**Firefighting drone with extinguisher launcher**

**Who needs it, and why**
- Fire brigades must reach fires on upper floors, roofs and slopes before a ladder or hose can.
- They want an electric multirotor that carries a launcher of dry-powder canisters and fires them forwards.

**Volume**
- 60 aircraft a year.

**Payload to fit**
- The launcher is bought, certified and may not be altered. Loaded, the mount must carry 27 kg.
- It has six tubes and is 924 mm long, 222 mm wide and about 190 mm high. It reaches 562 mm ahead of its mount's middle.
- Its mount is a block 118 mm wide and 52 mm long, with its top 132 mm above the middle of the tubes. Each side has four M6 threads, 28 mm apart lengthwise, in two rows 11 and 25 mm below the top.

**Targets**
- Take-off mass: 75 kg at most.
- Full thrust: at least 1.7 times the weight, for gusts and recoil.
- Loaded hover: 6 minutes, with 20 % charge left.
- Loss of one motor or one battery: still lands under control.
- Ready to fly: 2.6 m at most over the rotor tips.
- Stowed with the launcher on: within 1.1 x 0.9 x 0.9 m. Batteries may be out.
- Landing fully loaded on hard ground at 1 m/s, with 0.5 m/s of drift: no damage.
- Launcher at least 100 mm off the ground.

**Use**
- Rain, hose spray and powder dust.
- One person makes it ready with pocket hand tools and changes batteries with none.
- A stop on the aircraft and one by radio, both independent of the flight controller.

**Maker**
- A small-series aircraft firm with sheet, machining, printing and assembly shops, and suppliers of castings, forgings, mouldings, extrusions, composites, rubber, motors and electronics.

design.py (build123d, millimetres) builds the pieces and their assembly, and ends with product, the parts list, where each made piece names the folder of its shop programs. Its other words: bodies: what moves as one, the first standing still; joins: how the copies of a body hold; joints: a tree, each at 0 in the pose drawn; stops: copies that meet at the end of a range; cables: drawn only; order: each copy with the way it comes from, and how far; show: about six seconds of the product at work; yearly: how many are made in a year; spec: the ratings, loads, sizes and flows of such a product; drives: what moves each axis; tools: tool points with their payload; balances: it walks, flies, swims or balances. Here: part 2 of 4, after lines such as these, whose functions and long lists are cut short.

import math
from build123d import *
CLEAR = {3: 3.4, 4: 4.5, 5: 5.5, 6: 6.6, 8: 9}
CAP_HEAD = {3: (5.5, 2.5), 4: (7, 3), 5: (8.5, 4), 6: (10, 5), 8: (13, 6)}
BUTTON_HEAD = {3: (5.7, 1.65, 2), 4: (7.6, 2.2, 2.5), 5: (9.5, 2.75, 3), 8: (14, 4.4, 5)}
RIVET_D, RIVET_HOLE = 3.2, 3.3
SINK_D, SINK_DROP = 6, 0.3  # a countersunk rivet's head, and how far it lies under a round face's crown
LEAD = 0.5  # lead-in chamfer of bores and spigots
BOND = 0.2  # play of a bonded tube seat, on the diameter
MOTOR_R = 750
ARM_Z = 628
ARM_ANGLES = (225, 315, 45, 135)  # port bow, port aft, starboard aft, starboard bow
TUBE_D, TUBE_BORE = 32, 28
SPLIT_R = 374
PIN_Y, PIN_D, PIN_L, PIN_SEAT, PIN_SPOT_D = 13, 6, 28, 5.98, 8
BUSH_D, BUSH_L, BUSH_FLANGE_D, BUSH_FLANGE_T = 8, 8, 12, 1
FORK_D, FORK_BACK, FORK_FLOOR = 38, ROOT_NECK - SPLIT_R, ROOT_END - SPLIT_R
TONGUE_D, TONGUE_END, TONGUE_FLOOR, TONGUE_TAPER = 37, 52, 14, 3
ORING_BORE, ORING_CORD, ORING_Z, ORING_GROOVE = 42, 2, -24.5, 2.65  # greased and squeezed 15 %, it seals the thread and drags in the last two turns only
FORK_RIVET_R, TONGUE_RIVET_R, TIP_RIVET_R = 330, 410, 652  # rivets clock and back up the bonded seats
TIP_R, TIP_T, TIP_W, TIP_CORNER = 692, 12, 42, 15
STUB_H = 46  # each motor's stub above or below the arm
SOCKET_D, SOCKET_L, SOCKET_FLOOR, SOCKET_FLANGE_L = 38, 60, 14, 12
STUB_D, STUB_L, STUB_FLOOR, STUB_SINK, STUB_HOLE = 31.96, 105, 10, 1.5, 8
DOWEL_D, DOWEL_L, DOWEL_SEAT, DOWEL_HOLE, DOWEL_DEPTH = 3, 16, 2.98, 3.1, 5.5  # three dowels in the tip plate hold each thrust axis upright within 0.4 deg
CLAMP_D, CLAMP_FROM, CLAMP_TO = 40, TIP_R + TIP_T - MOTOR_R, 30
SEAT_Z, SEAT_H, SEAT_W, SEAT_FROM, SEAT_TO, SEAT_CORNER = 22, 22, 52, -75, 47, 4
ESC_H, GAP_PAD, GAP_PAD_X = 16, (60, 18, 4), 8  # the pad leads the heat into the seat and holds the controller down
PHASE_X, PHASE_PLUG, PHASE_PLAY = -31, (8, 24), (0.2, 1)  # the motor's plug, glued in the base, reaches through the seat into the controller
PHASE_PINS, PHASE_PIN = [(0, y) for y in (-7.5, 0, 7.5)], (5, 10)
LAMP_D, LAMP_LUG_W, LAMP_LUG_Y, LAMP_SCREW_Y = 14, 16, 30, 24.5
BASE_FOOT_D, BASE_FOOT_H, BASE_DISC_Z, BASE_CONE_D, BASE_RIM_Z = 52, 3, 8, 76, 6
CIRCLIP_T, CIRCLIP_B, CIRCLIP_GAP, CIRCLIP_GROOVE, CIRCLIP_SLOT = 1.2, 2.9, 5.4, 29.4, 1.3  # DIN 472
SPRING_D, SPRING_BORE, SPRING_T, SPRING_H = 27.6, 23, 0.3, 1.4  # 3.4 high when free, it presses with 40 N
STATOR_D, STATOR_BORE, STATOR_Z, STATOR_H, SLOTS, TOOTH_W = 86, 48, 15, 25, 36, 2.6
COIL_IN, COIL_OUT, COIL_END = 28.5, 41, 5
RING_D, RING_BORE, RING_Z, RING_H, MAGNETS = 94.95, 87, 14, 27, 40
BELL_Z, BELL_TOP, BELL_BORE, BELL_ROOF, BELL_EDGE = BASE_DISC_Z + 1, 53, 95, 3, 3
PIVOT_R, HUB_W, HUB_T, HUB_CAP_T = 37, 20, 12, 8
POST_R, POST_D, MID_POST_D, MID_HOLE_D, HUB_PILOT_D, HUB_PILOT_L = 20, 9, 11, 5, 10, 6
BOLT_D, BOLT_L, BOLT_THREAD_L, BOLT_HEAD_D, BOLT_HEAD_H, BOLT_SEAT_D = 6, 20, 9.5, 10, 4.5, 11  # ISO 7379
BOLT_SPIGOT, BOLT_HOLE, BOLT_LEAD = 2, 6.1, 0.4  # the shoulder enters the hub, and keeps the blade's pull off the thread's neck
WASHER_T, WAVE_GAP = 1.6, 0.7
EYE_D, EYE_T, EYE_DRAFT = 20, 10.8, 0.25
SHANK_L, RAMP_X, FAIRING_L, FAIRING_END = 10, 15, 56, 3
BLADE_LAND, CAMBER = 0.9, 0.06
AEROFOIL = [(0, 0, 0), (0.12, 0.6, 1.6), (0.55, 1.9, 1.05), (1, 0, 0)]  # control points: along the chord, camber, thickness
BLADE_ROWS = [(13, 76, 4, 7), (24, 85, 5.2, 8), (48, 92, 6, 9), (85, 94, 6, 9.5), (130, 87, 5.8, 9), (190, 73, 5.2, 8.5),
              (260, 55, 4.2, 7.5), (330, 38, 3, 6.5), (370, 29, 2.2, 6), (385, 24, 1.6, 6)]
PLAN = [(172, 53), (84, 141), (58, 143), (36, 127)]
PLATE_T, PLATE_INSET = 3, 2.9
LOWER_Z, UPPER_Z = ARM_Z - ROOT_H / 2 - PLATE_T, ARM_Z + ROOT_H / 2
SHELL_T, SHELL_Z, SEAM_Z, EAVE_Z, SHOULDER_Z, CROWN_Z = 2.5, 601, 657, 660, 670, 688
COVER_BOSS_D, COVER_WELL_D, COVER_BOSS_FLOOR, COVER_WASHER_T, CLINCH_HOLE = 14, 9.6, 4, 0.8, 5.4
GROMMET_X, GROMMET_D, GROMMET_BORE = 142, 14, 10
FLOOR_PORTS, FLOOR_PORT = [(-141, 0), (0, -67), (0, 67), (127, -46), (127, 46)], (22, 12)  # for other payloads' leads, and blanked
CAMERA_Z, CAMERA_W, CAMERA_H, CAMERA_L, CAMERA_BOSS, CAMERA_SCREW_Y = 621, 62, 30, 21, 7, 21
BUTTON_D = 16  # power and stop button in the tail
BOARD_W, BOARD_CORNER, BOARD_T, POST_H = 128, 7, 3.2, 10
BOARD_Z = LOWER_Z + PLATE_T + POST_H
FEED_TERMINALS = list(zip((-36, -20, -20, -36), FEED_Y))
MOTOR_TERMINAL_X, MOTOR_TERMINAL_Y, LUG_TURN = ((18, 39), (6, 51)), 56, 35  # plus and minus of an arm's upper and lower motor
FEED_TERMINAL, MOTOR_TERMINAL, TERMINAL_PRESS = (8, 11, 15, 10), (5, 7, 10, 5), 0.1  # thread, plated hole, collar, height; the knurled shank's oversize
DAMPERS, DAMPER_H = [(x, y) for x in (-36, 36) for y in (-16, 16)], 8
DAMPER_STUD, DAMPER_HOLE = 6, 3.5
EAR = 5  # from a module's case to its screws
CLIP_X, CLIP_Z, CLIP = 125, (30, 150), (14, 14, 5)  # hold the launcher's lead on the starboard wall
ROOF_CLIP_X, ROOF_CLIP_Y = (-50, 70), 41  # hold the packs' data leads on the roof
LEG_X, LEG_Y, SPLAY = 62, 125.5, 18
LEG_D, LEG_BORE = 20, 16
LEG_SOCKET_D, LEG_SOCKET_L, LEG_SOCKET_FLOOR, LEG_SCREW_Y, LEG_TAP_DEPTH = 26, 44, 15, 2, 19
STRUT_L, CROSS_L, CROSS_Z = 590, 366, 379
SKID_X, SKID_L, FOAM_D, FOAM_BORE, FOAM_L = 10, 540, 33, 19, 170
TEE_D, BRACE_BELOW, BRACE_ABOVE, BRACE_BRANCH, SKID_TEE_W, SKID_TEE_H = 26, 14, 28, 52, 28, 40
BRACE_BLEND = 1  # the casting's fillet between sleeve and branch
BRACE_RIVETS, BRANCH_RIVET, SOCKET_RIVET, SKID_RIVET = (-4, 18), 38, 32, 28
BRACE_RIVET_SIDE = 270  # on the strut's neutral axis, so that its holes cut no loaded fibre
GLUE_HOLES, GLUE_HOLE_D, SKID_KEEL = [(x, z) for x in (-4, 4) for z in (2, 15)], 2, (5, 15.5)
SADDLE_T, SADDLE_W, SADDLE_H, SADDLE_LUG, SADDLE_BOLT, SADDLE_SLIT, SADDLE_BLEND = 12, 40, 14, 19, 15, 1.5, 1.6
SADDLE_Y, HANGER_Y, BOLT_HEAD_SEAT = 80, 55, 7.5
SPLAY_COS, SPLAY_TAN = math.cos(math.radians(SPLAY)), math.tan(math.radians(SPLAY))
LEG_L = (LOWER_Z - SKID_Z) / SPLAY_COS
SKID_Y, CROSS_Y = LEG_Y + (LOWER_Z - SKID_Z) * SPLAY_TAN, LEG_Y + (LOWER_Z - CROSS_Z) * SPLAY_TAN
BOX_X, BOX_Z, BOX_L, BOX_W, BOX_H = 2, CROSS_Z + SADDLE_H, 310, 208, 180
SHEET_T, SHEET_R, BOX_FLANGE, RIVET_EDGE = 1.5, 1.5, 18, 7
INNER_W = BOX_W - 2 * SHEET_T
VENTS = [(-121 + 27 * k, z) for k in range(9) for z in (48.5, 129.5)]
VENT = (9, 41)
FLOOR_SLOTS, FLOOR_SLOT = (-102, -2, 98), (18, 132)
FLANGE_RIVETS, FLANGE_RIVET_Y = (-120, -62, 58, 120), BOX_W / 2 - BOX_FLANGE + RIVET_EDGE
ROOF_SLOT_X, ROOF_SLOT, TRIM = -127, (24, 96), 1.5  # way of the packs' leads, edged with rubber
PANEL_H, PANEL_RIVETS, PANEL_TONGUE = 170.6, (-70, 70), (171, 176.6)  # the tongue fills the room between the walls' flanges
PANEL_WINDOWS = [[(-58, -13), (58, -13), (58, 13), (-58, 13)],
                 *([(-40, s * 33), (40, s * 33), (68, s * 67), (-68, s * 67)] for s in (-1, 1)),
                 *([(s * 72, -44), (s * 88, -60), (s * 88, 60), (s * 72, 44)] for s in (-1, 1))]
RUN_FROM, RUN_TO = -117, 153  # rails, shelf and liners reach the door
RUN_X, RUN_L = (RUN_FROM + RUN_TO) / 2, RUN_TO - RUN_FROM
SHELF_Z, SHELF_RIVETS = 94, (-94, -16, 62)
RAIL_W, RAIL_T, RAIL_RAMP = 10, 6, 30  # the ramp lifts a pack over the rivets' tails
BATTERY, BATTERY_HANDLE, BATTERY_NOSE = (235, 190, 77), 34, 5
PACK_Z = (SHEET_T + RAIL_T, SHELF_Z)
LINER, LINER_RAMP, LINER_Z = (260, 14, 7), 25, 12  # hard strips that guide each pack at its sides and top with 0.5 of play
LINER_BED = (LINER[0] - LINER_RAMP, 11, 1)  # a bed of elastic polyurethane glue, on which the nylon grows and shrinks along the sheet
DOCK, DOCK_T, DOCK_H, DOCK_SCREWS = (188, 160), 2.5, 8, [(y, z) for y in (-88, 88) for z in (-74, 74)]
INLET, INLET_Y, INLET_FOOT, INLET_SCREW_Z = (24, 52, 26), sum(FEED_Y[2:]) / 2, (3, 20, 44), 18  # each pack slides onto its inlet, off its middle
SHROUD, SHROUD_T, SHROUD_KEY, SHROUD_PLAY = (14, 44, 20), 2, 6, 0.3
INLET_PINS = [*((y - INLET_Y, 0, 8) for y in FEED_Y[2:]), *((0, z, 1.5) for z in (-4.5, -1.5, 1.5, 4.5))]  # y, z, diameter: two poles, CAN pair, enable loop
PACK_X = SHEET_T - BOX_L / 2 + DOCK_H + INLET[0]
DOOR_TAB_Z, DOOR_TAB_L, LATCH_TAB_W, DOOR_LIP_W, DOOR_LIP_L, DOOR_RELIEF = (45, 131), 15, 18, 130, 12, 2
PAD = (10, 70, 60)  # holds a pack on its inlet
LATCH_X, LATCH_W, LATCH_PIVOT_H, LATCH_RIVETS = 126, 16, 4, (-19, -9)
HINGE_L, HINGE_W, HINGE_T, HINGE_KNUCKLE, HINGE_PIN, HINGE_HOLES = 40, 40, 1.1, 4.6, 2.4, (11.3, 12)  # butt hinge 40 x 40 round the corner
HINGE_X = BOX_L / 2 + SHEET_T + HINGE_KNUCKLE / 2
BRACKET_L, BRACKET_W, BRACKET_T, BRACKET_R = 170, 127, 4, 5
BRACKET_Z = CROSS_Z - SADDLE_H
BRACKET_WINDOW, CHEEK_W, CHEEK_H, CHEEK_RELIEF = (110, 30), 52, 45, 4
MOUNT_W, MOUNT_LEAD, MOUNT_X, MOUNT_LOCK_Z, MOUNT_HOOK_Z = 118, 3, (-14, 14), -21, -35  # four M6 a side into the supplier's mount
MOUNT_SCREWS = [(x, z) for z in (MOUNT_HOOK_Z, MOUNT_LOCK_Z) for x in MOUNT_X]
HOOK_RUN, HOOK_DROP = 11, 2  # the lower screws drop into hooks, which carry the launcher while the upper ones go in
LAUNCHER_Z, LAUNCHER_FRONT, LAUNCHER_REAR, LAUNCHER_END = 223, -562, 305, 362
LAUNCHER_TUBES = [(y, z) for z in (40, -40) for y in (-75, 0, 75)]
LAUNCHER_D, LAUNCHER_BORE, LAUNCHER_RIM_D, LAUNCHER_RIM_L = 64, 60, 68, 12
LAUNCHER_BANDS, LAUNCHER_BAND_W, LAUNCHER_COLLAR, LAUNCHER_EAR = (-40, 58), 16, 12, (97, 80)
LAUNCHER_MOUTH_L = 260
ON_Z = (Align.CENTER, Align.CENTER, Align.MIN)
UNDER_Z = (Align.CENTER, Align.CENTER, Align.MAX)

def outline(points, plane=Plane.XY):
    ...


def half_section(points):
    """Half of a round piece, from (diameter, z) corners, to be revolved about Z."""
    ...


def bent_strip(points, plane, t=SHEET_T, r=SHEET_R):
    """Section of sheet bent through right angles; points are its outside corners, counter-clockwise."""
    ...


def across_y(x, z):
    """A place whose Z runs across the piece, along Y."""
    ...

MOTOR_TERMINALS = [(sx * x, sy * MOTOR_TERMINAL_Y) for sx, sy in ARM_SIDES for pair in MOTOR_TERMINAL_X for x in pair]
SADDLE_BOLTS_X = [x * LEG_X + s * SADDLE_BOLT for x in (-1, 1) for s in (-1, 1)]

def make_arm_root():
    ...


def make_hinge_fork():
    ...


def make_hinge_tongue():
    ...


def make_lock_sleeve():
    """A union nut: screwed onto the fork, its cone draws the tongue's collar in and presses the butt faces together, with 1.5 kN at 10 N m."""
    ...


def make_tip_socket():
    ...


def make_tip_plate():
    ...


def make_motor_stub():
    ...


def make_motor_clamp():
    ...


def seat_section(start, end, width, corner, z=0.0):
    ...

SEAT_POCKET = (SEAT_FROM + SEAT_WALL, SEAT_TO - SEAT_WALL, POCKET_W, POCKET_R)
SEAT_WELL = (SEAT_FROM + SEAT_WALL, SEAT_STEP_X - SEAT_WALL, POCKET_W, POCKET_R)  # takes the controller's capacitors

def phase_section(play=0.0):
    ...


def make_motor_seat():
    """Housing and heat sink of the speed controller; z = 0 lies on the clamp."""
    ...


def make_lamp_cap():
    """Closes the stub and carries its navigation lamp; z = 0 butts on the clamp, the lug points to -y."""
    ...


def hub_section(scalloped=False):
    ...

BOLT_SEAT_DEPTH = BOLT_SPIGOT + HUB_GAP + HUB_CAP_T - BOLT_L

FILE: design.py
def make_hub_cap():
    with BuildPart() as cap:
        extrude(hub_section(scalloped=True), HUB_CAP_T)
        Hole(MID_HOLE_D / 2)
        with Locations((-POST_R, 0), (POST_R, 0)):
            Hole(CLEAR[4] / 2)
        with Locations((-PIVOT_R, 0, HUB_CAP_T), (PIVOT_R, 0, HUB_CAP_T)):
            CounterBoreHole(BOLT_HOLE / 2, BOLT_SEAT_D / 2, BOLT_SEAT_DEPTH)
            with Locations((0, 0, -BOLT_SEAT_DEPTH)):
                CounterSinkHole(BOLT_HOLE / 2, BOLT_HOLE / 2 + BOLT_LEAD, BOLT_SPIGOT, 90)
    return cap.part


def aerofoil(x, chord, thickness, angle, hand, side):
    """The upper (1), mean (0) or lower (-1) line of a blade section, from the leading to the trailing edge."""
    points = []
    for along, camber, swell in AEROFOIL:
        s = chord * (0.5 - along)
        mean = s * math.sin(math.radians(angle)) + CAMBER * chord * (camber - 1)
        points.append((x, hand * s * math.cos(math.radians(angle)), mean + side * (BLADE_LAND + (thickness - BLADE_LAND) * swell) / 2))
    return Edge.make_bezier(*points)


def blade_section(row, hand):
    upper, lower = aerofoil(*row, hand, 1), aerofoil(*row, hand, -1)
    return Face(Wire([upper, Edge.make_line(upper @ 1, lower @ 1), lower, Edge.make_line(lower @ 0, upper @ 0)]))


def shank_section(z, inset, slope=0.0):
    """The drop-shaped outline round the blade's eye, on a plane that may lean with the root's pitch."""
    r, end = EYE_D / 2 - inset, FAIRING_END / 2 - inset
    start, back, stop, *corners = [(x, y, z + slope * y) for x, y in ((0, r), (-r, 0), (0, -r), (SHANK_L, -r), (FAIRING_L, -end), (FAIRING_L, end), (SHANK_L, r))]
    run = [stop, *corners, start]
    return Face(Wire([Edge.make_three_point_arc(start, back, stop), *(Edge.make_line(p, q) for p, q in zip(run, run[1:]))]))


def blade(hand):
    """hand is 1 for a blade that turns counter-clockwise seen from above."""
    # Carbon skins on a foam core, solid at the eye, which a pull of 2.5 kN at full speed loads with 19 MPa; core and steel bush are one solid with them
    lean = hand * math.tan(math.radians(BLADE_ROWS[0][3]))
    with BuildPart() as part:
        loft([shank_section(-EYE_T / 2, EYE_DRAFT), shank_section(0, 0, lean), shank_section(EYE_T / 2, EYE_DRAFT)], ruled=True)
        for side in (-1, 1):
            ramp = [(RAMP_X, side * EYE_T / 2), (FAIRING_L + 1, side * 0.8), (FAIRING_L + 1, side * EYE_T), (RAMP_X, side * EYE_T)]
            extrude(outline(ramp, Plane.XZ), EYE_D, both=True, mode=Mode.SUBTRACT)
        loft([blade_section(row, hand) for row in BLADE_ROWS])
        with Locations(*[Rot(turn, 0, 0) * Pos(0, 0, EYE_T / 2) for turn in (0, 180)]):
            CounterSinkHole(BOLT_HOLE / 2, BOLT_HOLE / 2 + BOLT_LEAD, EYE_T / 2, 90)
    return part.part


def make_blade_ccw():
    return blade(1)


def make_blade_cw():
    return blade(-1)


# ---- Landing gear
LEG_SEAT = LEG_D + BOND
MITRE_FACE = Plane((0, 0, 0), x_dir=(1, 0, 0), z_dir=(0, SPLAY_TAN, 1))
LEG_SOCKET_TOP = LEG_SOCKET_D / 2 * SPLAY_TAN + 0.5
LEG_SOCKET_OUTSIDE = [(LEG_SOCKET_D - 2 * LEAD, -LEG_SOCKET_L), (LEG_SOCKET_D, LEAD - LEG_SOCKET_L), (LEG_SOCKET_D, LEG_SOCKET_TOP)]
LEG_SOCKET_INSIDE = [(LEG_SEAT + 2 * LEAD, -LEG_SOCKET_L), (LEG_SEAT, LEAD - LEG_SOCKET_L), (LEG_SEAT, -LEG_SOCKET_FLOOR)]


def make_leg_socket():
    """z runs up the strut; the mitred face lies under the lower plate."""
    with BuildPart() as socket:
        revolve(half_section([*LEG_SOCKET_OUTSIDE, (0, LEG_SOCKET_TOP), (0, -LEG_SOCKET_FLOOR), *LEG_SOCKET_INSIDE[::-1]]), Axis.Z)
        split(bisect_by=MITRE_FACE, keep=Keep.BOTTOM)
        with Locations(MITRE_FACE.location * Pos(0, LEG_SCREW_Y)):
            Hole(8 / 2, LEG_TAP_DEPTH)
        with Locations(across_y(0, -SOCKET_RIVET)):
            Cylinder(RIVET_HOLE / 2, LEG_SOCKET_D, align=ON_Z, mode=Mode.SUBTRACT)
    return socket.part


BRANCH_FLOOR = CROSS_Y - CROSS_L / 2


def brace_casting():
    """The brace tee as it is cast, without its bores."""
    with BuildPart() as tee:
        with Locations(Rot(SPLAY, 0, 0) * Pos(0, 0, -BRACE_BELOW)):
            Cylinder(TEE_D / 2, BRACE_BELOW + BRACE_ABOVE, align=ON_Z)
        with Locations(across_y(0, 0)):
            Cylinder((TEE_D - 1) / 2, BRACE_BRANCH, align=ON_Z)
        fillet(tee.edges(Select.NEW), BRACE_BLEND)
    return tee.part


def make_brace_tee():
    """The strut passes through it; the branch takes a cross tube from -y, and with it the packs and the launcher."""
    with BuildPart() as tee:
        add(brace_casting())
        with Locations(across_y(0, 0) * Pos(0, 0, BRACE_BRANCH)):
            CounterSinkHole(LEG_SEAT / 2, LEG_SEAT / 2 + LEAD, BRACE_BRANCH - BRANCH_FLOOR, 90)
        with Locations(Rot(SPLAY, 0, 0) * Pos(0, 0, BRACE_ABOVE)):
            CounterSinkHole(LEG_SEAT / 2, LEG_SEAT / 2 + LEAD, BRACE_BELOW + BRACE_ABOVE, 90)
        with Locations(*[Rot(SPLAY, 0, BRACE_RIVET_SIDE) * across_y(0, z) for z in BRACE_RIVETS]):
            Cylinder(RIVET_HOLE / 2, TEE_D, align=ON_Z, mode=Mode.SUBTRACT)
        with Locations(*[Rot(SPLAY, 0, 0) * across_y(x, z) for x, z in GLUE_HOLES]):
            Cylinder(GLUE_HOLE_D / 2, TEE_D, align=UNDER_Z, mode=Mode.SUBTRACT)
        with Locations((0, -BRANCH_RIVET, 0)):
            Cylinder(RIVET_HOLE / 2, TEE_D, align=UNDER_Z, mode=Mode.SUBTRACT)
    return tee.part


def make_skid_tee():
    with BuildPart() as tee:
        Cylinder(TEE_D / 2, SKID_TEE_W, rotation=(0, 90, 0))
        Cylinder((TEE_D - 1) / 2, SKID_TEE_H, align=ON_Z)
        Box(SKID_TEE_W, *SKID_KEEL, align=UNDER_Z)
        Cylinder(LEG_SEAT / 2, SKID_TEE_W, rotation=(0, 90, 0), mode=Mode.SUBTRACT)
        with Locations((0, 0, LEG_L - LEG_SOCKET_FLOOR - STRUT_L)):
            Cylinder(LEG_SEAT / 2, SKID_TEE_H, align=ON_Z, mode=Mode.SUBTRACT)
        with Locations(across_y(0, SKID_RIVET)):
            Cylinder(RIVET_HOLE / 2, TEE_D, align=ON_Z, mode=Mode.SUBTRACT)
    return tee.part


def make_skid_sleeve():
    with BuildPart() as sleeve:
        Cylinder(FOAM_D / 2, FOAM_L)
        Hole(FOAM_BORE / 2)  # stretched over the skid
    return sleeve.part


def saddle_section():
    with BuildSketch() as sketch:
        Circle(SADDLE_H)
        with Locations((0, SADDLE_H)):
            Rectangle(SADDLE_W, SADDLE_LUG, align=(Align.CENTER, Align.MAX))
        fillet(sketch.vertices().filter_by(lambda v: v.Y < 0 and abs(v.X) < SADDLE_H), SADDLE_BLEND)
    return sketch.sketch


def make_tube_clamp():
    """Slit ring with a flat at +y; the bolt that crosses the slit draws it shut."""
    with BuildPart() as clamp:
        extrude(saddle_section(), SADDLE_T / 2, both=True)
        Hole(LEG_D / 2)
        Box(SADDLE_W, SADDLE_SLIT, SADDLE_T, align=(Align.MIN, Align.CENTER, Align.CENTER), mode=Mode.SUBTRACT)
        with Locations(*[Location((s * SADDLE_BOLT, SADDLE_H - SADDLE_LUG, 0), (90, 0, 0)) for s in (-1, 1)]):
            Hole(CLEAR[4] / 2)
            Cylinder(BOLT_HEAD_SEAT / 2, SADDLE_H, align=ON_Z, mode=Mode.SUBTRACT)
    return clamp.part


CHEEK_ROOT = BRACKET_R + BRACKET_T + 2
HANGER_BOLTS = [(x, s * HANGER_Y) for x in SADDLE_BOLTS_X for s in (-1, 1)]


def bracket_plan():
    with BuildSketch() as sketch:
        RectangleRounded(BRACKET_L, BRACKET_W, 6)
        RectangleRounded(*BRACKET_WINDOW, 12, mode=Mode.SUBTRACT)
        with GridLocations(0, BRACKET_W, 1, 2):
            Rectangle(CHEEK_W + 2 * CHEEK_RELIEF, 2 * CHEEK_ROOT, mode=Mode.SUBTRACT)
    return sketch.sketch


def cheek_cuts():
    """Holes and hooks of a cheek, with the bracket's upper face at y = 0; each hook opens toward the nose and downward."""
    run = MOUNT_HOOK_Z + HOOK_DROP
    with BuildSketch() as sketch:
        with Locations(*[(x, MOUNT_LOCK_Z) for x in MOUNT_X]):
            Circle(CLEAR[6] / 2)
        for x in MOUNT_X:
            entry = x - HOOK_RUN
            for start, end in (((x, MOUNT_HOOK_Z), (x, run)), ((x, run), (entry, run)), ((entry, run), (entry, -CHEEK_H))):
                SlotCenterPoint(tuple((a + b) / 2 for a, b in zip(start, end)), end, CLEAR[6])
    return sketch.sketch


def make_payload_bracket():
    """z = 0 is its upper face; two cheeks take the launcher's mount between them."""
    half = BRACKET_W / 2
    with BuildPart() as bracket:
        extrude(bracket_plan(), -BRACKET_T)
        with Locations(*HANGER_BOLTS):
            Hole(4 / 2)
        for plane in (Plane.YZ, Plane.YZ.rotated((0, 0, 180))):
            extrude(bent_strip([(half, -CHEEK_H), (half, 0), (half - CHEEK_ROOT, 0)], plane, BRACKET_T, BRACKET_R), CHEEK_W / 2, both=True)
        extrude(Plane.XZ * cheek_cuts(), BRACKET_W, both=True, mode=Mode.SUBTRACT)
    return bracket.part


# ---- Battery box
ROOF_Z, PANEL_MID = BOX_H - SHEET_T, BOX_H / 2
PLATE_RIVETS = [(x, s * FLANGE_RIVET_Y) for x in FLANGE_RIVETS for s in (-1, 1)]
SIDE_RIVETS = [*((BOX_FLANGE - RIVET_EDGE - BOX_L / 2, PANEL_MID + z) for z in PANEL_RIVETS),
               *((x, SHELF_Z - BOX_FLANGE + RIVET_EDGE) for x in SHELF_RIVETS)]
PORT_RIVETS = [(LATCH_X + x, z) for z in DOOR_TAB_Z for x in LATCH_RIVETS]
HINGE_RIVETS = [(HINGE_X - HINGE_HOLES[0], z + s * HINGE_HOLES[1]) for z in DOOR_TAB_Z for s in (-1, 1)]
DOOR_HOLES = [((BOX_W + HINGE_KNUCKLE) / 2 - HINGE_HOLES[0], z - BOX_H / 2) for _, z in HINGE_RIVETS]
FLOOR_BOLTS = [(x - BOX_X, s * SADDLE_Y) for x in SADDLE_BOLTS_X for s in (-1, 1)]


def box_wall(side, door_rivets):
    """A channel on the port (-1) or starboard (1) side, between floor and roof."""
    face, lip = side * BOX_W / 2, side * (BOX_W / 2 - BOX_FLANGE)
    with BuildPart() as wall:
        extrude(bent_strip([(lip, SHEET_T), (face, SHEET_T), (face, ROOF_Z), (lip, ROOF_Z)][::side], Plane.YZ), BOX_L / 2, both=True)
        with BuildSketch(Plane.XZ):
            with Locations(*VENTS):
                RectangleRounded(*VENT, 2)
            with Locations(*SIDE_RIVETS, *door_rivets):
                Circle(RIVET_HOLE / 2)
        extrude(amount=BOX_W, both=True, mode=Mode.SUBTRACT)
        with Locations(*[(x, side * FLANGE_RIVET_Y) for x in FLANGE_RIVETS]):
            Hole(RIVET_HOLE / 2)
    return wall.part


def make_port_wall():
    return box_wall(-1, PORT_RIVETS)


def make_starboard_wall():
    return box_wall(1, HINGE_RIVETS)


def box_plate():
    with BuildSketch() as sketch:
        RectangleRounded(BOX_L, BOX_W, 2)
        with Locations(*PLATE_RIVETS):
            Circle(RIVET_HOLE / 2, mode=Mode.SUBTRACT)
    return sketch.sketch


def make_box_floor():
    with BuildPart() as floor:
        with BuildSketch():
            add(box_plate())
            with Locations(*[(x, 0) for x in FLOOR_SLOTS]):
                RectangleRounded(*FLOOR_SLOT, 2, mode=Mode.SUBTRACT)
            with Locations(*FLOOR_BOLTS):
                Circle(CLEAR[4] / 2, mode=Mode.SUBTRACT)
        extrude(amount=SHEET_T)
    return floor.part


def make_box_roof():
    with BuildPart() as roof:
        with BuildSketch():
            add(box_plate())
            with Locations((ROOF_SLOT_X, 0)):
                RectangleRounded(*ROOF_SLOT, 8, mode=Mode.SUBTRACT)
        extrude(amount=SHEET_T)
    return roof.part


def panel_windows():
    with BuildSketch(Plane.YZ) as sketch:
        for corners in PANEL_WINDOWS:
            add(outline(corners))
        fillet(sketch.vertices(), 2)
    return sketch.sketch


def make_box_panel():
    """The front wall; x = 0 is its outer face."""
    half = INNER_W / 2
    with BuildPart() as panel:
        extrude(bent_strip([(BOX_FLANGE, half), (0, half), (0, -half), (BOX_FLANGE, -half)], Plane.XY), PANEL_H / 2, both=True)
        Box(SHEET_T, *PANEL_TONGUE, align=(Align.MIN, Align.CENTER, Align.CENTER))
        extrude(panel_windows(), SHEET_T, both=True, mode=Mode.SUBTRACT)
        with Locations(*[Location((0, y, z), (0, 90, 0)) for y, z in DOCK_SCREWS]):
            Hole(CLEAR[3] / 2)
        with Locations(*[across_y(BOX_FLANGE - RIVET_EDGE, z) for z in PANEL_RIVETS]):
            Hole(RIVET_HOLE / 2)
    return panel.part


def make_box_shelf():
    """Carries the upper pack; z = 0 is its upper face."""
    half = INNER_W / 2
    with BuildPart() as shelf:
        extrude(bent_strip([(half, -BOX_FLANGE), (half, 0), (-half, 0), (-half, -BOX_FLANGE)], Plane.YZ), RUN_L / 2, both=True)
        with Locations(*[across_y(x - RUN_X, RIVET_EDGE - BOX_FLANGE) for x in SHELF_RIVETS]):
            Hole(RIVET_HOLE / 2)
    return shelf.part


# Tabs of the door: (direction about X from +y, middle along the edge, width, length, edge's distance from the middle)
DOOR_TABS = [*((180, BOX_H / 2 - z, LATCH_TAB_W, DOOR_TAB_L, BOX_W / 2) for z in DOOR_TAB_Z),
             *((angle, 0, DOOR_LIP_W, DOOR_LIP_L, BOX_H / 2) for angle in (90, 270))]
DOOR_NOTCH = SHEET_R + SHEET_T + 1


def make_box_door():
    """x = 0 shuts on the box; tabs for the latches and two stiffening lips point aft."""
    with BuildPart() as door:
        with BuildSketch(Plane.YZ):
            RectangleRounded(BOX_W, BOX_H, 2)
            with Locations(*DOOR_HOLES):
                Circle(RIVET_HOLE / 2, mode=Mode.SUBTRACT)
            for angle, middle, width, _, edge in DOOR_TABS:
                with Locations(Rot(0, 0, angle) * Pos(edge, middle)):
                    Rectangle(2 * DOOR_NOTCH, width + 2 * DOOR_RELIEF, mode=Mode.SUBTRACT)
        extrude(amount=SHEET_T)
        for angle, middle, width, length, edge in DOOR_TABS:
            plane = Plane(Rot(angle, 0, 0) * Pos(0, 0, middle))
            extrude(bent_strip([(length, edge), (0, edge), (0, edge - DOOR_NOTCH)], plane), width / 2, both=True)
    return door.part


RAIL_FROM, RAIL_TO = BOX_X + RUN_FROM, BOX_X + RUN_TO
RAIL_SLOPE = RAIL_T / math.tan(math.radians(RAIL_RAMP))


def make_battery_rail():
    """Runner of the lower pack and nut strip of the box's clamps."""
    with BuildPart() as rail:
        extrude(outline([(RAIL_FROM, 0), (RAIL_TO, 0), (RAIL_TO - RAIL_SLOPE, RAIL_T), (RAIL_FROM, RAIL_T)], Plane.XZ), RAIL_W / 2, both=True)
        with Locations(*[(x, 0) for x in SADDLE_BOLTS_X]):
            Hole(4 / 2)
    return rail.part


INLETS = [(INLET_Y, z + BATTERY[2] / 2 - PANEL_MID) for z in PACK_Z]
INLET_SCREWS = [(y, z + s * INLET_SCREW_Z) for y, z in INLETS for s in (-1, 1)]


def make_battery_dock():
    """Carries both inlets and shuts the panel's windows in front of them; z = 0 lies on the panel."""
    with BuildPart() as dock:
        with BuildSketch():
            RectangleRounded(*DOCK, 6)
        extrude(amount=DOCK_H)
        with BuildSketch(Plane.XY.offset(DOCK_T)):
            RectangleRounded(DOCK[0] - 2 * DOCK_T, DOCK[1] - 2 * DOCK_T, 6 - DOCK_T)
            with Locations(*DOCK_SCREWS):
                Circle(5.5, mode=Mode.SUBTRACT)
            with Locations(*INLETS):
                Rectangle(*INLET_FOOT[1:], mode=Mode.SUBTRACT)
                Rectangle(2 * DOCK[0], DOCK_T, mode=Mode.SUBTRACT)
            with Locations((INLET_Y, 0)):
                Rectangle(DOCK_T, DOCK[1], mode=Mode.SUBTRACT)
        extrude(amount=DOCK_H, mode=Mode.SUBTRACT)
        with Locations(*DOCK_SCREWS, *INLET_SCREWS):
            Hole(4 / 2)  # heat-set inserts M3
    return dock.part


def make_door_pad():
    with BuildPart() as pad:
        with BuildSketch():
            RectangleRounded(PAD[2], PAD[1], 5)
        extrude(amount=PAD[0])
    return pad.part


def make_pack_liner():
    """x = 0 is its thin end, at the door."""
    length, width, height = LINER
    with BuildPart() as liner:
        extrude(outline([(-length, 0), (0, 0), (0, 1), (-LINER_RAMP, height), (-length, height)], Plane.XZ), width / 2, both=True)
        with Locations((-length / 2, 0, 0)):
            Box(*LINER_BED, align=ON_Z, mode=Mode.SUBTRACT)
    return liner.part


# ---- Bought fasteners and standard parts
def screw(d, length, head, key):
    """A socket screw from the corners of its head."""
    with BuildPart() as part:
        top = head[-1][1]
        revolve(half_section([(0, -length), (0.77 * d, -length), (d, 0.12 * d - length), (d, 0), *head, (0, top)]), Axis.Z)
        with BuildSketch(Plane.XY.offset(top)):
            RegularPolygon(key / 2, 6, major_radius=False)
        extrude(amount=-0.55 * top, mode=Mode.SUBTRACT)
    return part.part


def cap_screw(d, length):
    head, key = CAP_HEAD[d]
    return screw(d, length, [(head, 0), (head, 0.9 * d), (0.9 * head, d)], key)


def button_screw(d, length):
    head, height, key = BUTTON_HEAD[d]
    return screw(d, length, [(head, 0), (head, 0.15 * height), (0.85 * head, 0.55 * height), (0.5 * head, height)], key)


def ring(bore, d, height, z=0.0):
    with BuildPart() as part:
        revolve(half_section([(bore, z), (d, z), (d, z + height), (bore, z + height)]), Axis.Z)
    return part.part


def round_part(corners):
    with BuildPart() as part:
        revolve(half_section(corners), Axis.Z)
    return part.part


def make_set_screw():
    """z = 0 is the end of its brass tip."""
    with BuildPart() as part:
        revolve(half_section([(0, 0), (2, 0), (2, 0.5), (3.2, 0.5), (4, 0.9), (4, 4.6), (3.2, 5), (0, 5)]), Axis.Z)
        with BuildSketch(Plane.XY.offset(5)):
            RegularPolygon(1, 6, major_radius=False)
        extrude(amount=-1.5, mode=Mode.SUBTRACT)
    return part.part


def make_tapping_screw():
    return round_part([(0, -16), (0.6, -16), (2.9, -13.7), (2.9, 0), (5.5, 0), (5.5, 1.4), (3.6, 2.4), (0, 2.4)])


def blind_rivet(grip):
    return round_part([(2, 1.3), (4, 1.1), (6.4, 0.45), (6.4, 0), (RIVET_D, 0), (RIVET_D, -grip), (4.6, -grip), (4.6, -grip - 1.2), (RIVET_D, -grip - 2.5), (2, -grip - 2.5)])


def sunk_rivet(grip):
    return round_part([(2, 0), (SINK_D, 0), (RIVET_D, (RIVET_D - SINK_D) / 2), (RIVET_D, -grip), (4.6, -grip), (4.6, -grip - 1.2), (RIVET_D, -grip - 2.5), (2, -grip - 2.5)])


def make_blade_bolt():
    with BuildPart() as bolt:
        revolve(half_section([(0, -BOLT_THREAD_L), (4, -BOLT_THREAD_L), (5, 0.5 - BOLT_THREAD_L), (5, -2.4), (3.9, -2.4), (3.9, 0), (BOLT_D, 0), (BOLT_D, BOLT_L),
                              (BOLT_HEAD_D, BOLT_L), (BOLT_HEAD_D, BOLT_L + BOLT_HEAD_H), (0, BOLT_L + BOLT_HEAD_H)]), Axis.Z)
        with BuildSketch(Plane.XY.offset(BOLT_L + BOLT_HEAD_H)):
            RegularPolygon(1.5, 6, major_radius=False)
        extrude(amount=-2.4, mode=Mode.SUBTRACT)
    return bolt.part


def dowel(d, length):
    return round_part([(0, 0), (d - 0.6, 0), (d, 0.5), (d, length - 0.5), (d - 0.6, length), (0, length)])


def make_circlip():
    # Its ends are drawn without their plier lugs
    with BuildPart() as clip:
        with BuildSketch():
            Circle(CIRCLIP_GROOVE / 2)
            with Locations((0, -0.2 * CIRCLIP_B)):
                Circle(CIRCLIP_GROOVE / 2 - 0.8 * CIRCLIP_B, mode=Mode.SUBTRACT)
            Rectangle(CIRCLIP_GAP, CIRCLIP_GROOVE, align=(Align.CENTER, Align.MAX), mode=Mode.SUBTRACT)
        extrude(amount=CIRCLIP_T)
    return clip.part


def make_bearing_spring():
    wave, turns = (SPRING_H - SPRING_T) / 2, [math.radians(a) for a in range(0, 360, 10)]
    rims = [Edge.make_spline([(d / 2 * math.cos(a), d / 2 * math.sin(a), wave * (1 + math.cos(3 * a))) for a in turns], periodic=True) for d in (SPRING_BORE, SPRING_D)]
    with BuildPart() as spring:
        extrude(Face.make_surface_from_curves(*rims), amount=SPRING_T, dir=(0, 0, 1))
    return spring.part


def make_hinge_bush():
    end = BUSH_FLANGE_T - BUSH_L
    return round_part([(PIN_D + 0.04, end), (BUSH_D, end), (BUSH_D, 0), (BUSH_FLANGE_D, 0), (BUSH_FLANGE_D, BUSH_FLANGE_T), (PIN_D + 0.04, BUSH_FLANGE_T)])


def make_o_ring():
    with BuildPart() as part:
        Torus((ORING_BORE + ORING_CORD) / 2, ORING_CORD / 2)
    return part.part


def make_clinch_nut():
    return round_part([(4, -0.9), (CLINCH_HOLE, -0.9), (CLINCH_HOLE, 0), (7.9, 0), (7.9, 2), (4, 2)])


def make_grommet():
    lip = GROMMET_D + 4
    return round_part([(GROMMET_BORE, -2), (GROMMET_D - 1, -2), (GROMMET_D + 1, 0), (GROMMET_D, 0), (GROMMET_D, PLATE_T), (lip, PLATE_T), (lip, PLATE_T + 1),
                       (lip - 2, PLATE_T + 2), (GROMMET_BORE, PLATE_T + 2)])


def make_port_plug():
    with BuildPart() as plug:
        for z, height, lip in ((-1, 1, 1), (0, PLATE_T, 0), (PLATE_T, 1.5, 4)):
            with BuildSketch(Plane.XY.offset(z)):
                SlotOverall(FLOOR_PORT[0] + lip, FLOOR_PORT[1] + lip)
            extrude(amount=height)
        with BuildSketch(Plane.XY.offset(-1)):
            SlotOverall(FLOOR_PORT[0] - 3, FLOOR_PORT[1] - 3)
        extrude(amount=PLATE_T + 1, mode=Mode.SUBTRACT)
    return plug.part


def make_roof_trim():
    with BuildPart() as trim:
        for z, height, lip in ((-1, 1, 0.5), (0, SHEET_T, 0), (SHEET_T, TRIM, 2), (-1, 1 + SHEET_T + TRIM, -TRIM)):
            with BuildSketch(Plane.XY.offset(z)):
                RectangleRounded(ROOF_SLOT[0] + 2 * lip, ROOF_SLOT[1] + 2 * lip, 8 + lip)
            extrude(amount=height, mode=Mode.SUBTRACT if lip < 0 else Mode.ADD)
    return trim.part


def make_board_post():
    with BuildPart() as post:
        with BuildSketch():
            RegularPolygon(5.5 / 2, 6, major_radius=False)
        extrude(amount=POST_H)
        Hole(3 / 2)
    return post.part


def terminal(size, hole, collar, height):
    """z = 0 lies on the board."""
    shank = hole + TERMINAL_PRESS  # its knurl is drawn smooth
    return round_part([(size, -BOARD_T), (shank - 0.6, -BOARD_T), (shank, 0.3 - BOARD_T), (shank, 0), (collar, 0), (collar, height), (size, height)])


def ring_lug(hole, width, thickness, reach, d, barrel):
    """The palm lies on z = 0, and the lead leaves along +x."""
    with BuildPart() as lug:
        with BuildSketch():
            Circle(width / 2)
            Rectangle(reach - barrel + 1, d - 1, align=(Align.MIN, Align.CENTER))
            Circle(hole / 2, mode=Mode.SUBTRACT)
        extrude(amount=thickness)
        with Locations(Location((reach, 0, d / 2), (0, 90, 0))):
            Cylinder(d / 2, barrel, align=UNDER_Z)
    return lug.part


def carbon_tube(d, bore, length, holes=()):
    """Roll-wrapped stock, which its supplier cuts and drills; rivet holes are (z, direction about Z from -y), through one wall."""
    with BuildPart() as tube:
        Cylinder(d / 2, length, align=ON_Z)
        Hole(bore / 2)
        for z, angle in holes:
            with Locations(Rot(0, 0, angle) * across_y(0, z)):
                Cylinder(RIVET_HOLE / 2, d, align=ON_Z, mode=Mode.SUBTRACT)
    return tube.part


ARM_TUBE_FROM = SPLIT_R + TONGUE_FLOOR
ARM_TUBE_L = TIP_R - SOCKET_FLOOR - ARM_TUBE_FROM
BRACE_AT = (LOWER_Z - CROSS_Z) / SPLAY_COS  # down the strut's axis from the lower plate
STRUT_FOOT = LEG_SOCKET_FLOOR + STRUT_L

def make_arm_tube():
    return carbon_tube(TUBE_D, TUBE_BORE, ARM_TUBE_L, [(r - ARM_TUBE_FROM, a) for r in (TONGUE_RIVET_R, TIP_RIVET_R) for a in (0, 180)])


def make_strut():
    holes = [(STRUT_FOOT - SOCKET_RIVET, 0), (STRUT_FOOT - LEG_L + SKID_RIVET, 0), *((STRUT_FOOT - BRACE_AT + z, BRACE_RIVET_SIDE) for z in BRACE_RIVETS)]
    return carbon_tube(LEG_D, LEG_BORE, STRUT_L, holes)


def make_cross_tube():
    return carbon_tube(LEG_D, LEG_BORE, CROSS_L, [(CROSS_L / 2 + s * (CROSS_Y - BRANCH_RIVET), 0) for s in (-1, 1)])


# ---- Bought motor parts and electronics
def stator_teeth():
    with BuildSketch(Plane.XY.offset(STATOR_Z)) as sketch:
        with PolarLocations(STATOR_BORE / 2 + 1, SLOTS):
            Rectangle(COIL_OUT - STATOR_BORE / 2, TOOTH_W, align=(Align.MIN, Align.CENTER))
    return sketch.sketch


def make_stator():
    with BuildPart() as stator:
        with BuildSketch(Plane.XY.offset(STATOR_Z)):
            Circle(STATOR_D / 2)
            Circle(COIL_OUT + 0.3, mode=Mode.SUBTRACT)
            with PolarLocations(STATOR_D / 2, SLOTS, 180 / SLOTS):
                Rectangle(6, 1.6, mode=Mode.SUBTRACT)
            Circle(COIL_IN - 0.3)
            Circle(STATOR_BORE / 2, mode=Mode.SUBTRACT)
        extrude(amount=STATOR_H)
        extrude(stator_teeth(), STATOR_H)
    return stator.part


def make_windings():
    # Each coil is one block
    with BuildPart() as coils:
        add(ring(2 * COIL_IN, 2 * COIL_OUT, STATOR_H + 2 * COIL_END, STATOR_Z - COIL_END))
        extrude(stator_teeth(), STATOR_H, mode=Mode.SUBTRACT)
        with BuildSketch(Plane.XY.offset(STATOR_Z - COIL_END + 2)):
            with PolarLocations(COIL_OUT, SLOTS, 180 / SLOTS):
                Rectangle(30, 0.8)
        extrude(amount=STATOR_H + 2 * COIL_END, mode=Mode.SUBTRACT)
    return coils.part


def make_magnet_ring():
    with BuildPart() as magnets:
        add(ring(RING_BORE, RING_D, RING_H, RING_Z))
        with Locations((0, 0, RING_Z)):
            with PolarLocations(RING_BORE / 2, MAGNETS):
                Box(5, 1, RING_H, align=ON_Z, mode=Mode.SUBTRACT)
    return magnets.part


def make_speed_controller():
    start, end, width, corner = SEAT_POCKET
    with BuildPart() as esc:
        extrude(seat_section(start + 0.1, end - 0.1, width - 0.2, corner), ESC_H)
        with Locations(*[((SEAT_WELL[0] + SEAT_WELL[1]) / 2, y, ESC_H) for y in (-11, 0, 11)]):
            Cylinder(5, 9, align=ON_Z)
        with Locations(*[(PHASE_X + x, y, ESC_H) for x, y in PHASE_PINS]):
            CounterSinkHole(PHASE_PIN[0] / 2, PHASE_PIN[0] / 2 + LEAD, PHASE_PIN[1] + 1, 90)
    return esc.part


def make_phase_plug():
    """z = 0 lies on the controller; the windings' tails are soldered to it before the stator goes on."""
    with BuildPart() as plug:
        extrude(phase_section(), SEAT_H - ESC_H + BASE_DISC_Z)
        with Locations(*[(PHASE_X + x, y) for x, y in PHASE_PINS]):
            Cylinder(PHASE_PIN[0] / 2, PHASE_PIN[1], align=UNDER_Z)
        chamfer(plug.edges().group_by(Axis.Z)[0], 1)
    return plug.part


def aerial(size):
    with BuildPart() as case:
        with BuildSketch():
            RectangleRounded(*size[:2], 3)
        extrude(amount=size[2])
    return case.part


def make_gap_pad():
    with BuildPart() as pad:
        Box(*GAP_PAD, align=ON_Z)
    return pad.part


def make_cable_clip():
    with BuildPart() as clip:
        Box(CLIP[0], CLIP[1], 1, align=ON_Z)
        Box(8, 6, CLIP[2], align=ON_Z)
        with Locations((0, 0, 1)):
            Box(5, 6, CLIP[2] - 2.2, align=ON_Z, mode=Mode.SUBTRACT)
    return clip.part


def make_lamp():
    return round_part([(0, -8), (LAMP_D, -8), (LAMP_D, 0), (LAMP_D + 3, 0), (LAMP_D + 3, 1.5), (LAMP_D - 1, 1.5), (LAMP_D - 3, 3.4), (5, 4.8), (0, 4.8)])


def module(size, ears):
    """A cased electronic unit on a thin foot with a screw hole at each of the ears."""
    length, width, height = size
    with BuildPart() as case:
        with BuildSketch():
            RectangleRounded(length, width, 3)
        extrude(amount=height)
        chamfer(case.edges().group_by(Axis.Z)[-1], 1)
        with BuildSketch():
            RectangleRounded(2 * max(x for x, _ in ears) + 8, 2 * max(y for _, y in ears) + 9, 3)
            with Locations(*ears):
                Circle(3.2 / 2, mode=Mode.SUBTRACT)
        extrude(amount=2)
    return case.part


def eared(size):
    return module(size, [(s * (size[0] / 2 + EAR), 0) for s in (-1, 1)])


def make_damper():
    return round_part([(0, -DAMPER_STUD), (3, -DAMPER_STUD), (3, 0), (8, 0), (8, 1), (6, 3), (6, DAMPER_H - 3), (8, DAMPER_H - 1), (8, DAMPER_H), (3, DAMPER_H),
                       (3, DAMPER_H - DAMPER_HOLE), (0, DAMPER_H - DAMPER_HOLE)])


def make_camera():
    """Camera and range finder in one case; z points forward from its back."""
    with BuildPart() as camera:
        with BuildSketch():
            RectangleRounded(CAMERA_H, CAMERA_W, 8)
        extrude(amount=CAMERA_L)
        chamfer(camera.edges().group_by(Axis.Z)[-1], 1.5)
        with BuildSketch(Plane.XY.offset(CAMERA_L)):
            RectangleRounded(CAMERA_H - 8, CAMERA_W - 8, 5)
            with GridLocations(0, 24, 1, 2):
                Circle(8.5, mode=Mode.SUBTRACT)
                Circle(6)
        extrude(amount=-2, mode=Mode.SUBTRACT)
        with Locations((0, -CAMERA_SCREW_Y), (0, CAMERA_SCREW_Y)):
            Cylinder(3 / 2, 8, align=ON_Z, mode=Mode.SUBTRACT)
    return camera.part


def make_button():
    return round_part([(0, 2.3), (12, 2.3), (12, 2), (17, 2), (18, 1), (18, 0), (BUTTON_D, 0), (BUTTON_D, -15), (14, -15), (14, -26), (0, -26)])


def make_button_nut():
    with BuildPart() as nut:
        with BuildSketch():
            RegularPolygon(9, 6, major_radius=False)
            Circle(BUTTON_D / 2, mode=Mode.SUBTRACT)
        extrude(amount=3)
    return nut.part


def shroud_section(play=0.0):
    """The wall round an inlet's pins; its cut corner is the key."""
    y, z = SHROUD[1] / 2, SHROUD[2] / 2
    with BuildSketch(Plane.YZ) as sketch:
        for grow, mode in ((play, Mode.ADD), (-SHROUD_T - play, Mode.SUBTRACT)):
            u, v, key = y + grow, z + grow, SHROUD_KEY + 0.6 * grow
            Polygon((-u, -v), (u, -v), (u, v - key), (u - key, v), (-u, v), align=None, mode=mode)
    return sketch.sketch


def make_battery_inlet():
    """x = 0 meets the pack. The aircraft's side has the pins, inside a shroud; they float in the body by 1 mm."""
    with BuildPart() as inlet:
        Box(*INLET, align=(Align.MAX, Align.CENTER, Align.CENTER))
        with Locations((-INLET[0], 0, 0)):
            Box(*INLET_FOOT, align=(Align.MIN, Align.CENTER, Align.CENTER))
        extrude(shroud_section(), SHROUD[0])
        chamfer(inlet.faces().sort_by(Axis.X)[-1].outer_wire().edges(), 1.2)
        for y, z, d in INLET_PINS:
            with Locations(Location((0, y, z), (0, 90, 0))):
                Cylinder(d / 2, SHROUD[0] - 2, align=ON_Z)
        with Locations(*[Location((0, 0, s * INLET_SCREW_Z), (0, 90, 0)) for s in (-1, 1)]):
            Hole(3.2 / 2)
    return inlet.part


def make_battery():
    """x = 0 is its front face, in which its contacts lie sunk; the handle at the back bears on the door's pad."""
    length, width, height = BATTERY
    with BuildPart() as pack:
        Box(length, width, height, align=(Align.MIN, Align.CENTER, Align.MIN))
        fillet(pack.edges().filter_by(Axis.X), BATTERY_NOSE + 1)
        chamfer(pack.faces().sort_by(Axis.X)[0].edges(), BATTERY_NOSE)
        with BuildSketch(Plane.XY.offset(height / 2)):
            with Locations((length, 0)):
                RectangleRounded(2 * BATTERY_HANDLE, 110, 10)
            with Locations((length + BATTERY_HANDLE / 2 - 4, 0)):
                RectangleRounded(BATTERY_HANDLE - 10, 90, 6, mode=Mode.SUBTRACT)
        extrude(amount=9, both=True)
        extrude(Pos(0, INLET_Y, height / 2) * shroud_section(SHROUD_PLAY), SHROUD[0] + 1, mode=Mode.SUBTRACT)
        for y, z, d in INLET_PINS:
            with Locations(Location((0, INLET_Y + y, height / 2 + z), (0, -90, 0))):
                CounterSinkHole(d / 2 + 0.02, d / 2 + LEAD, SHROUD[0], 90)
    return pack.part


def make_latch_base():
    """The latch's back lies on z = 0 and its pivot above the origin; the claw reaches toward +x."""
    with BuildPart() as base:
        with Locations((-23, 0, 0)):
            Box(30, LATCH_W - 3, SHEET_T, align=(Align.MIN, Align.CENTER, Align.MIN))
        Box(5, LATCH_W - 3, LATCH_PIVOT_H, align=ON_Z)
        with Locations(across_y(0, LATCH_PIVOT_H)):
            Cylinder(2.5, LATCH_W - 3)
            Cylinder(1, LATCH_W)
        with Locations(*[(x, 0) for x in LATCH_RIVETS]):
            Hole(RIVET_HOLE / 2)
    return base.part


def make_latch_lever():
    # Lever, over-centre link and sprung claw are one piece
    reach, top = BOX_L / 2 + DOOR_TAB_L - LATCH_X, LATCH_PIVOT_H + 4
    with BuildPart() as lever:
        extrude(outline([(-3, top), (-3, 3), (1, 0.5), (reach, 0.5), (reach, -2), (reach + 2, -2), (reach + 2, top - 3), (reach - 6, top)], Plane.XZ), LATCH_W / 2, both=True)
        with Locations((-4, 0, top - 1.2)):
            Box(reach - 6, LATCH_W - 2.6, top, align=(Align.MIN, Align.CENTER, Align.MAX), mode=Mode.SUBTRACT)
        with Locations(across_y(0, LATCH_PIVOT_H)):
            Hole(1.05)
    return lever.part


def hinge_leaf(side, knuckles):
    """The backs lie on z = 0, and the pin runs along y above the origin."""
    pitch = HINGE_L / 3
    with BuildPart() as leaf:
        with Locations((side * (HINGE_W + HINGE_KNUCKLE + 0.4) / 4, 0, 0)):
            Box((HINGE_W - HINGE_KNUCKLE - 0.4) / 2, HINGE_L, HINGE_T, align=ON_Z)
        for k in knuckles:
            with Locations((side * HINGE_KNUCKLE / 3, k * pitch, 0)):
                Box(2 * HINGE_KNUCKLE / 3, pitch - 0.1, HINGE_T, align=ON_Z)
            with Locations(Location((0, k * pitch, HINGE_KNUCKLE / 2), (90, 0, 0))):
                Cylinder(HINGE_KNUCKLE / 2, pitch - 0.1)
        with Locations(across_y(0, HINGE_KNUCKLE / 2)):
            Cylinder(HINGE_PIN / 2 + (0.03 if side > 0 else 0), HINGE_L, mode=Mode.ADD if side < 0 else Mode.SUBTRACT)
        with Locations(*[(side * HINGE_HOLES[0], s * HINGE_HOLES[1]) for s in (-1, 1)]):
            Hole(RIVET_HOLE / 2)
    return leaf.part


# ---- Launcher, about the middle of its bundle at x = 0: certified fire equipment, bought whole; only its outside and its mount are drawn
def bundle_section(x, d):
    with BuildSketch(Plane.YZ.offset(x)) as sketch:
        with Locations(*LAUNCHER_TUBES):
            Circle(d / 2)
    return sketch.sketch


def make_launcher_rim():
    return round_part([(LAUNCHER_BORE, 0), (LAUNCHER_RIM_D - 2, 0), (LAUNCHER_RIM_D, 1), (LAUNCHER_RIM_D, 4), (LAUNCHER_RIM_D - 2, 5),
                       (LAUNCHER_RIM_D, 6), (LAUNCHER_RIM_D, LAUNCHER_RIM_L), (LAUNCHER_D, LAUNCHER_RIM_L), (LAUNCHER_D, 3), (LAUNCHER_BORE, 3)])


def make_launcher_cradle():
    ear_y, ear_z = LAUNCHER_EAR
    deck, top = ear_z + 10, BRACKET_Z - LAUNCHER_Z - BRACKET_T - BRACKET_R - 1
    span, middle = LAUNCHER_BANDS[1] - LAUNCHER_BANDS[0], sum(LAUNCHER_BANDS) / 2
    with BuildPart() as cradle:
        for x in LAUNCHER_BANDS:
            with BuildSketch(Plane.YZ.offset(x)):
                with Locations(*LAUNCHER_TUBES):
                    Circle(LAUNCHER_D / 2 + 4)
                Rectangle(2 * ear_y + 6, 60)
                Rectangle(150, 100)
                with Locations((0, deck)):
                    Rectangle(2 * ear_y, 50, align=(Align.CENTER, Align.MAX))
                with GridLocations(2 * ear_y, 2 * ear_z, 2, 2):
                    RegularPolygon(14, 6)
                with GridLocations(2 * ear_y - 16, 2 * ear_z - 30, 2, 2):
                    Rectangle(30, 30)
            extrude(amount=LAUNCHER_BAND_W / 2, both=True)
            extrude(bundle_section(x, LAUNCHER_D + 4), -LAUNCHER_BAND_W / 2 - LAUNCHER_COLLAR)
            with Locations(*[(x, s * (ear_y + 4), 0) for s in (-1, 1)]):
                Cylinder(5, 18)  # bolts that draw the band's halves together
        with BuildSketch(Plane.YZ.offset(middle)):
            with GridLocations(2 * ear_y, 2 * ear_z, 2, 2):
                Circle(4)  # tie rods
            with Locations((0, deck + 2)):
                Rectangle(2 * ear_y - 24, 6)
        extrude(amount=span / 2, both=True)
        with Locations((0, 0, deck)):
            Box(CHEEK_W, MOUNT_W, top - deck, align=ON_Z)
        chamfer(cradle.edges().group_by(Axis.Z)[-1].filter_by(Axis.X), MOUNT_LEAD)
        with Locations((0, 0, deck + 5)):
            Box(CHEEK_W - 8, MOUNT_W - 32, top - deck, align=ON_Z, mode=Mode.SUBTRACT)
        extrude(bundle_section(middle, LAUNCHER_D), span, both=True, mode=Mode.SUBTRACT)
        for x, way in ((LAUNCHER_BANDS[0], -1), (LAUNCHER_BANDS[1], 1)):
            with BuildSketch(Plane.YZ.offset(x + way * LAUNCHER_BAND_W / 2)):
                with GridLocations(2 * ear_y, 2 * ear_z, 2, 2):
                    Circle(6)
            extrude(amount=-way * 6, mode=Mode.SUBTRACT)
        with Locations(*[Rot(0, 0, turn) * across_y(x, BRACKET_Z - LAUNCHER_Z + z) * Pos(0, 0, MOUNT_W / 2) for turn in (0, 180) for x, z in MOUNT_SCREWS]):
            Hole(6 / 2, 14)
    return cradle.part


def make_launcher_rear_block():
    length = LAUNCHER_END - LAUNCHER_REAR
    with BuildPart() as block:
        with BuildSketch(Plane.YZ):
            with Locations(*LAUNCHER_TUBES):
                Circle(LAUNCHER_D / 2 + 4)
            Rectangle(2 * LAUNCHER_EAR[0] + 6, 70)
            Rectangle(150, 110)
        extrude(amount=length)
        for y, z in LAUNCHER_TUBES:  # the catch of each tube
            foot, top = (math.copysign(abs(z) + LAUNCHER_D / 2 + rise, z) for rise in (2, 20))
            under = top - math.copysign(8, z)
            lever = [(-2, foot), (20, foot), (20, under), (length - 6, under), (length - 6, top), (-2, top)]
            extrude(outline(lever, Plane.XZ.offset(-y)), 8, both=True)
        extrude(bundle_section(0, LAUNCHER_D), 10, mode=Mode.SUBTRACT)
    return block.part


def make_launcher_tube():
    # Tube and canister are one solid behind the mouth
    length = LAUNCHER_REAR + 7 - LAUNCHER_FRONT
    return round_part([(LAUNCHER_BORE, 0), (LAUNCHER_D, 0), (LAUNCHER_D, length), (0, length), (0, LAUNCHER_MOUTH_L), (LAUNCHER_BORE, LAUNCHER_MOUTH_L)])


# ---- Where the pieces stand
FLIP, ALONG_X = Rot(180, 0, 0), Rot(0, 90, 0)
ARMS = [Pos(0, 0, ARM_Z) * Rot(0, 0, angle) for angle in ARM_ANGLES]
SPLITS = [arm * Pos(SPLIT_R, 0, 0) * ALONG_X for arm in ARMS]
TIPS = [arm * Pos(TIP_R, 0, 0) * ALONG_X for arm in ARMS]
PODS = [arm * Pos(MOTOR_R, 0, 0) * side * Pos(0, 0, STUB_H) for arm in ARMS for side in (Pos(), FLIP)]  # upper, then lower
STUBS = [pod * Pos(CLAMP_FROM - STUB_SINK, 0, 0) * ALONG_X for pod in PODS]
LAMP_CAPS = [pod * Pos(CLAMP_TO, 0, 0) * Rot(90, 0, 0) * ALONG_X for pod in PODS]
SEATS = [pod * Pos(0, 0, SEAT_Z) for pod in PODS]
MOTORS = [seat * Pos(0, 0, SEAT_H) for seat in SEATS]
HUBS = [motor * Pos(0, 0, BELL_TOP) * Rot(0, 0, 90) for motor in MOTORS]
PIVOTS = [hub * Rot(0, 0, turn) * Pos(PIVOT_R, 0, HUB_T) for hub in HUBS for turn in (0, 180)]
BLADES = [pivot * Pos(0, 0, WASHER_T + EYE_T / 2) * (FLIP if k // 2 % 2 else Pos()) for k, pivot in enumerate(PIVOTS)]
SENSE = (1, -1, 1, -1, 1, -1, 1, -1)  # 1: counter-clockwise, seen from above; each arm's pair cancels its own torque, and the mixer yaws by one deck against the other
LEG_TOPS = [Rot(0, 0, turn) * Pos(s * LEG_X, LEG_Y, LOWER_Z) for turn in (180, 0) for s in (-1, 1)]
LEGS = [top * Rot(SPLAY, 0, 0) for top in LEG_TOPS]
BRACES = [top * Pos(0, CROSS_Y - LEG_Y, CROSS_Z - LOWER_Z) for top in LEG_TOPS]
SADDLES = [Pos(x * LEG_X, y * SADDLE_Y, CROSS_Z) * Rot(90, 0, 0) for y in (-1, 1) for x in (-1, 1)]
HANGERS = [Pos(x * LEG_X, y * HANGER_Y, CROSS_Z) * Rot(-90, 0, 0) for y in (-1, 1) for x in (-1, 1)]
BOX = Pos(BOX_X, 0, BOX_Z)
PORT_WALL, STARBOARD_WALL = BOX * Pos(0, -BOX_W / 2, 0) * Rot(90, 0, 0), BOX * Pos(0, BOX_W / 2, 0) * Rot(-90, 0, 0)
LATCHES = [PORT_WALL * Pos(LATCH_X, z) for z in DOOR_TAB_Z]
DOOR_HINGES = [STARBOARD_WALL * Pos(HINGE_X, -z) for z in DOOR_TAB_Z]
DOOR_LEAVES = [hinge * Pos(0, 0, HINGE_KNUCKLE / 2) * ALONG_X * Pos(0, 0, -HINGE_KNUCKLE / 2) for hinge in DOOR_HINGES]
PACKS = [BOX * Pos(PACK_X, 0, z) for z in PACK_Z]
DOCK_FACE = BOX * Pos(SHEET_T - BOX_L / 2, 0, PANEL_MID) * Plane.YZ.location
INLET_FACES = [pack * Pos(0, INLET_Y, BATTERY[2] / 2) for pack in PACKS]
LINERS = [*(BOX * Pos(RUN_TO, s * INNER_W / 2, z + LINER_Z) * Rot(s * 90, 0, 0) for z in PACK_Z for s in (-1, 1)),
          *(BOX * Pos(RUN_TO, 0, z) * FLIP for z in (SHELF_Z - SHEET_T, ROOF_Z))]
CLIPS = [*(STARBOARD_WALL * Pos(CLIP_X - BOX_X, -z) for z in CLIP_Z), *(Pos(x, ROOF_CLIP_Y, BOX_Z + BOX_H) * Rot(0, 0, 90) for x in ROOF_CLIP_X)]
BOARD_TOP, WAIST_Y = BOARD_Z + BOARD_T, PLAN[-1][1] - SHELL_T
FEED_LUGS = [Pos(x, y, BOARD_TOP + FEED_TERMINAL[3]) * Rot(0, 0, 180) for x, y in FEED_TERMINALS]
MOTOR_LUGS = [Pos(x, y, BOARD_TOP + MOTOR_TERMINAL[3]) * Rot(0, 0, math.copysign(90 - math.copysign(LUG_TURN, x), y)) for x, y in MOTOR_TERMINALS]
LAUNCHER = Pos(0, 0, LAUNCHER_Z)
DECK_Z, TRAY_Z, FLOOR_Z = UPPER_Z + PLATE_T, UPPER_Z + 2 * PLATE_T, LOWER_Z + PLATE_T
NOSE_X = -PLAN[0][0]


def at(frames, points, z=0.0, turn=Pos()):
    """A place at each of the points in each of the frames."""
    return [frame * Pos(x, y, z) * turn for frame in frames for x, y in points]


def radial(frame, z, d, angle=0):
    """A place on a cylinder of diameter d, with its Z pointing outward."""
    return frame * Rot(0, 0, angle) * across_y(0, z) * Pos(0, 0, d / 2)


WORLD = [Pos()]
SEAT_RIVETS = [[radial(split, r - SPLIT_R, d - 2 * SINK_DROP, angle) for split in SPLITS for angle in (0, 180)]
               for r, d in ((FORK_RIVET_R, FORK_D), (TONGUE_RIVET_R, TONGUE_D), (TIP_RIVET_R, SOCKET_D))]
LEG_RIVETS = [place for leg, brace in zip(LEGS, BRACES) for place in (
    radial(leg, -SOCKET_RIVET, LEG_SOCKET_D), *(radial(leg, z - BRACE_AT, TEE_D, BRACE_RIVET_SIDE) for z in BRACE_RIVETS),
    radial(leg, SKID_RIVET - LEG_L, TEE_D - 1), brace * Pos(0, -BRANCH_RIVET, (1 - TEE_D) / 2) * FLIP)]
BOX_RIVETS = [*at([PORT_WALL], SIDE_RIVETS), *at([STARBOARD_WALL], [(x, -z) for x, z in SIDE_RIVETS]), *at([BOX], PLATE_RIVETS, BOX_H),
              *at([BOX], PLATE_RIVETS, 0, FLIP), *at([PORT_WALL], PORT_RIVETS, SHEET_T)]
LEAF_RIVETS = [place for frames, side in ((DOOR_HINGES, -1), (DOOR_LEAVES, 1))
               for place in at(frames, [(side * HINGE_HOLES[0], s * HINGE_HOLES[1]) for s in (-1, 1)], HINGE_T)]
CLAMP_BOLTS = [frame * Pos(s * SADDLE_BOLT, SADDLE_H - SADDLE_LUG, 0) * Rot(90, 0, 0) for frame in SADDLES + HANGERS for s in (-1, 1)]
LEG_GRIP = (TEE_D - LEG_BORE) / 2 + 0.35
FORK_GRIP, TONGUE_GRIP, TIP_GRIP = 8.1, (TONGUE_D - TUBE_BORE) / 2 - 0.1, (SOCKET_D - TUBE_BORE) / 2 - 0.1

if __name__ == "__main__":
    root, fork, tongue, sleeve, arm_tube = make_arm_root(), make_hinge_fork(), make_hinge_tongue(), make_lock_sleeve(), make_arm_tube()
    pin, tip_dowel, bush, o_ring, set_screw = dowel(PIN_D, PIN_L), dowel(DOWEL_D, DOWEL_L), make_hinge_bush(), make_o_ring(), make_set_screw()
    fork_rivet, tongue_rivet, tip_rivet = sunk_rivet(FORK_GRIP), sunk_rivet(TONGUE_GRIP), sunk_rivet(TIP_GRIP)
    tip_socket, tip_plate, stub, clamp, seat = make_tip_socket(), make_tip_plate(), make_motor_stub(), make_motor_clamp(), make_motor_seat()
    esc, lamp_cap, lamp, tapping = make_speed_controller(), make_lamp_cap(), make_lamp(), make_tapping_screw()
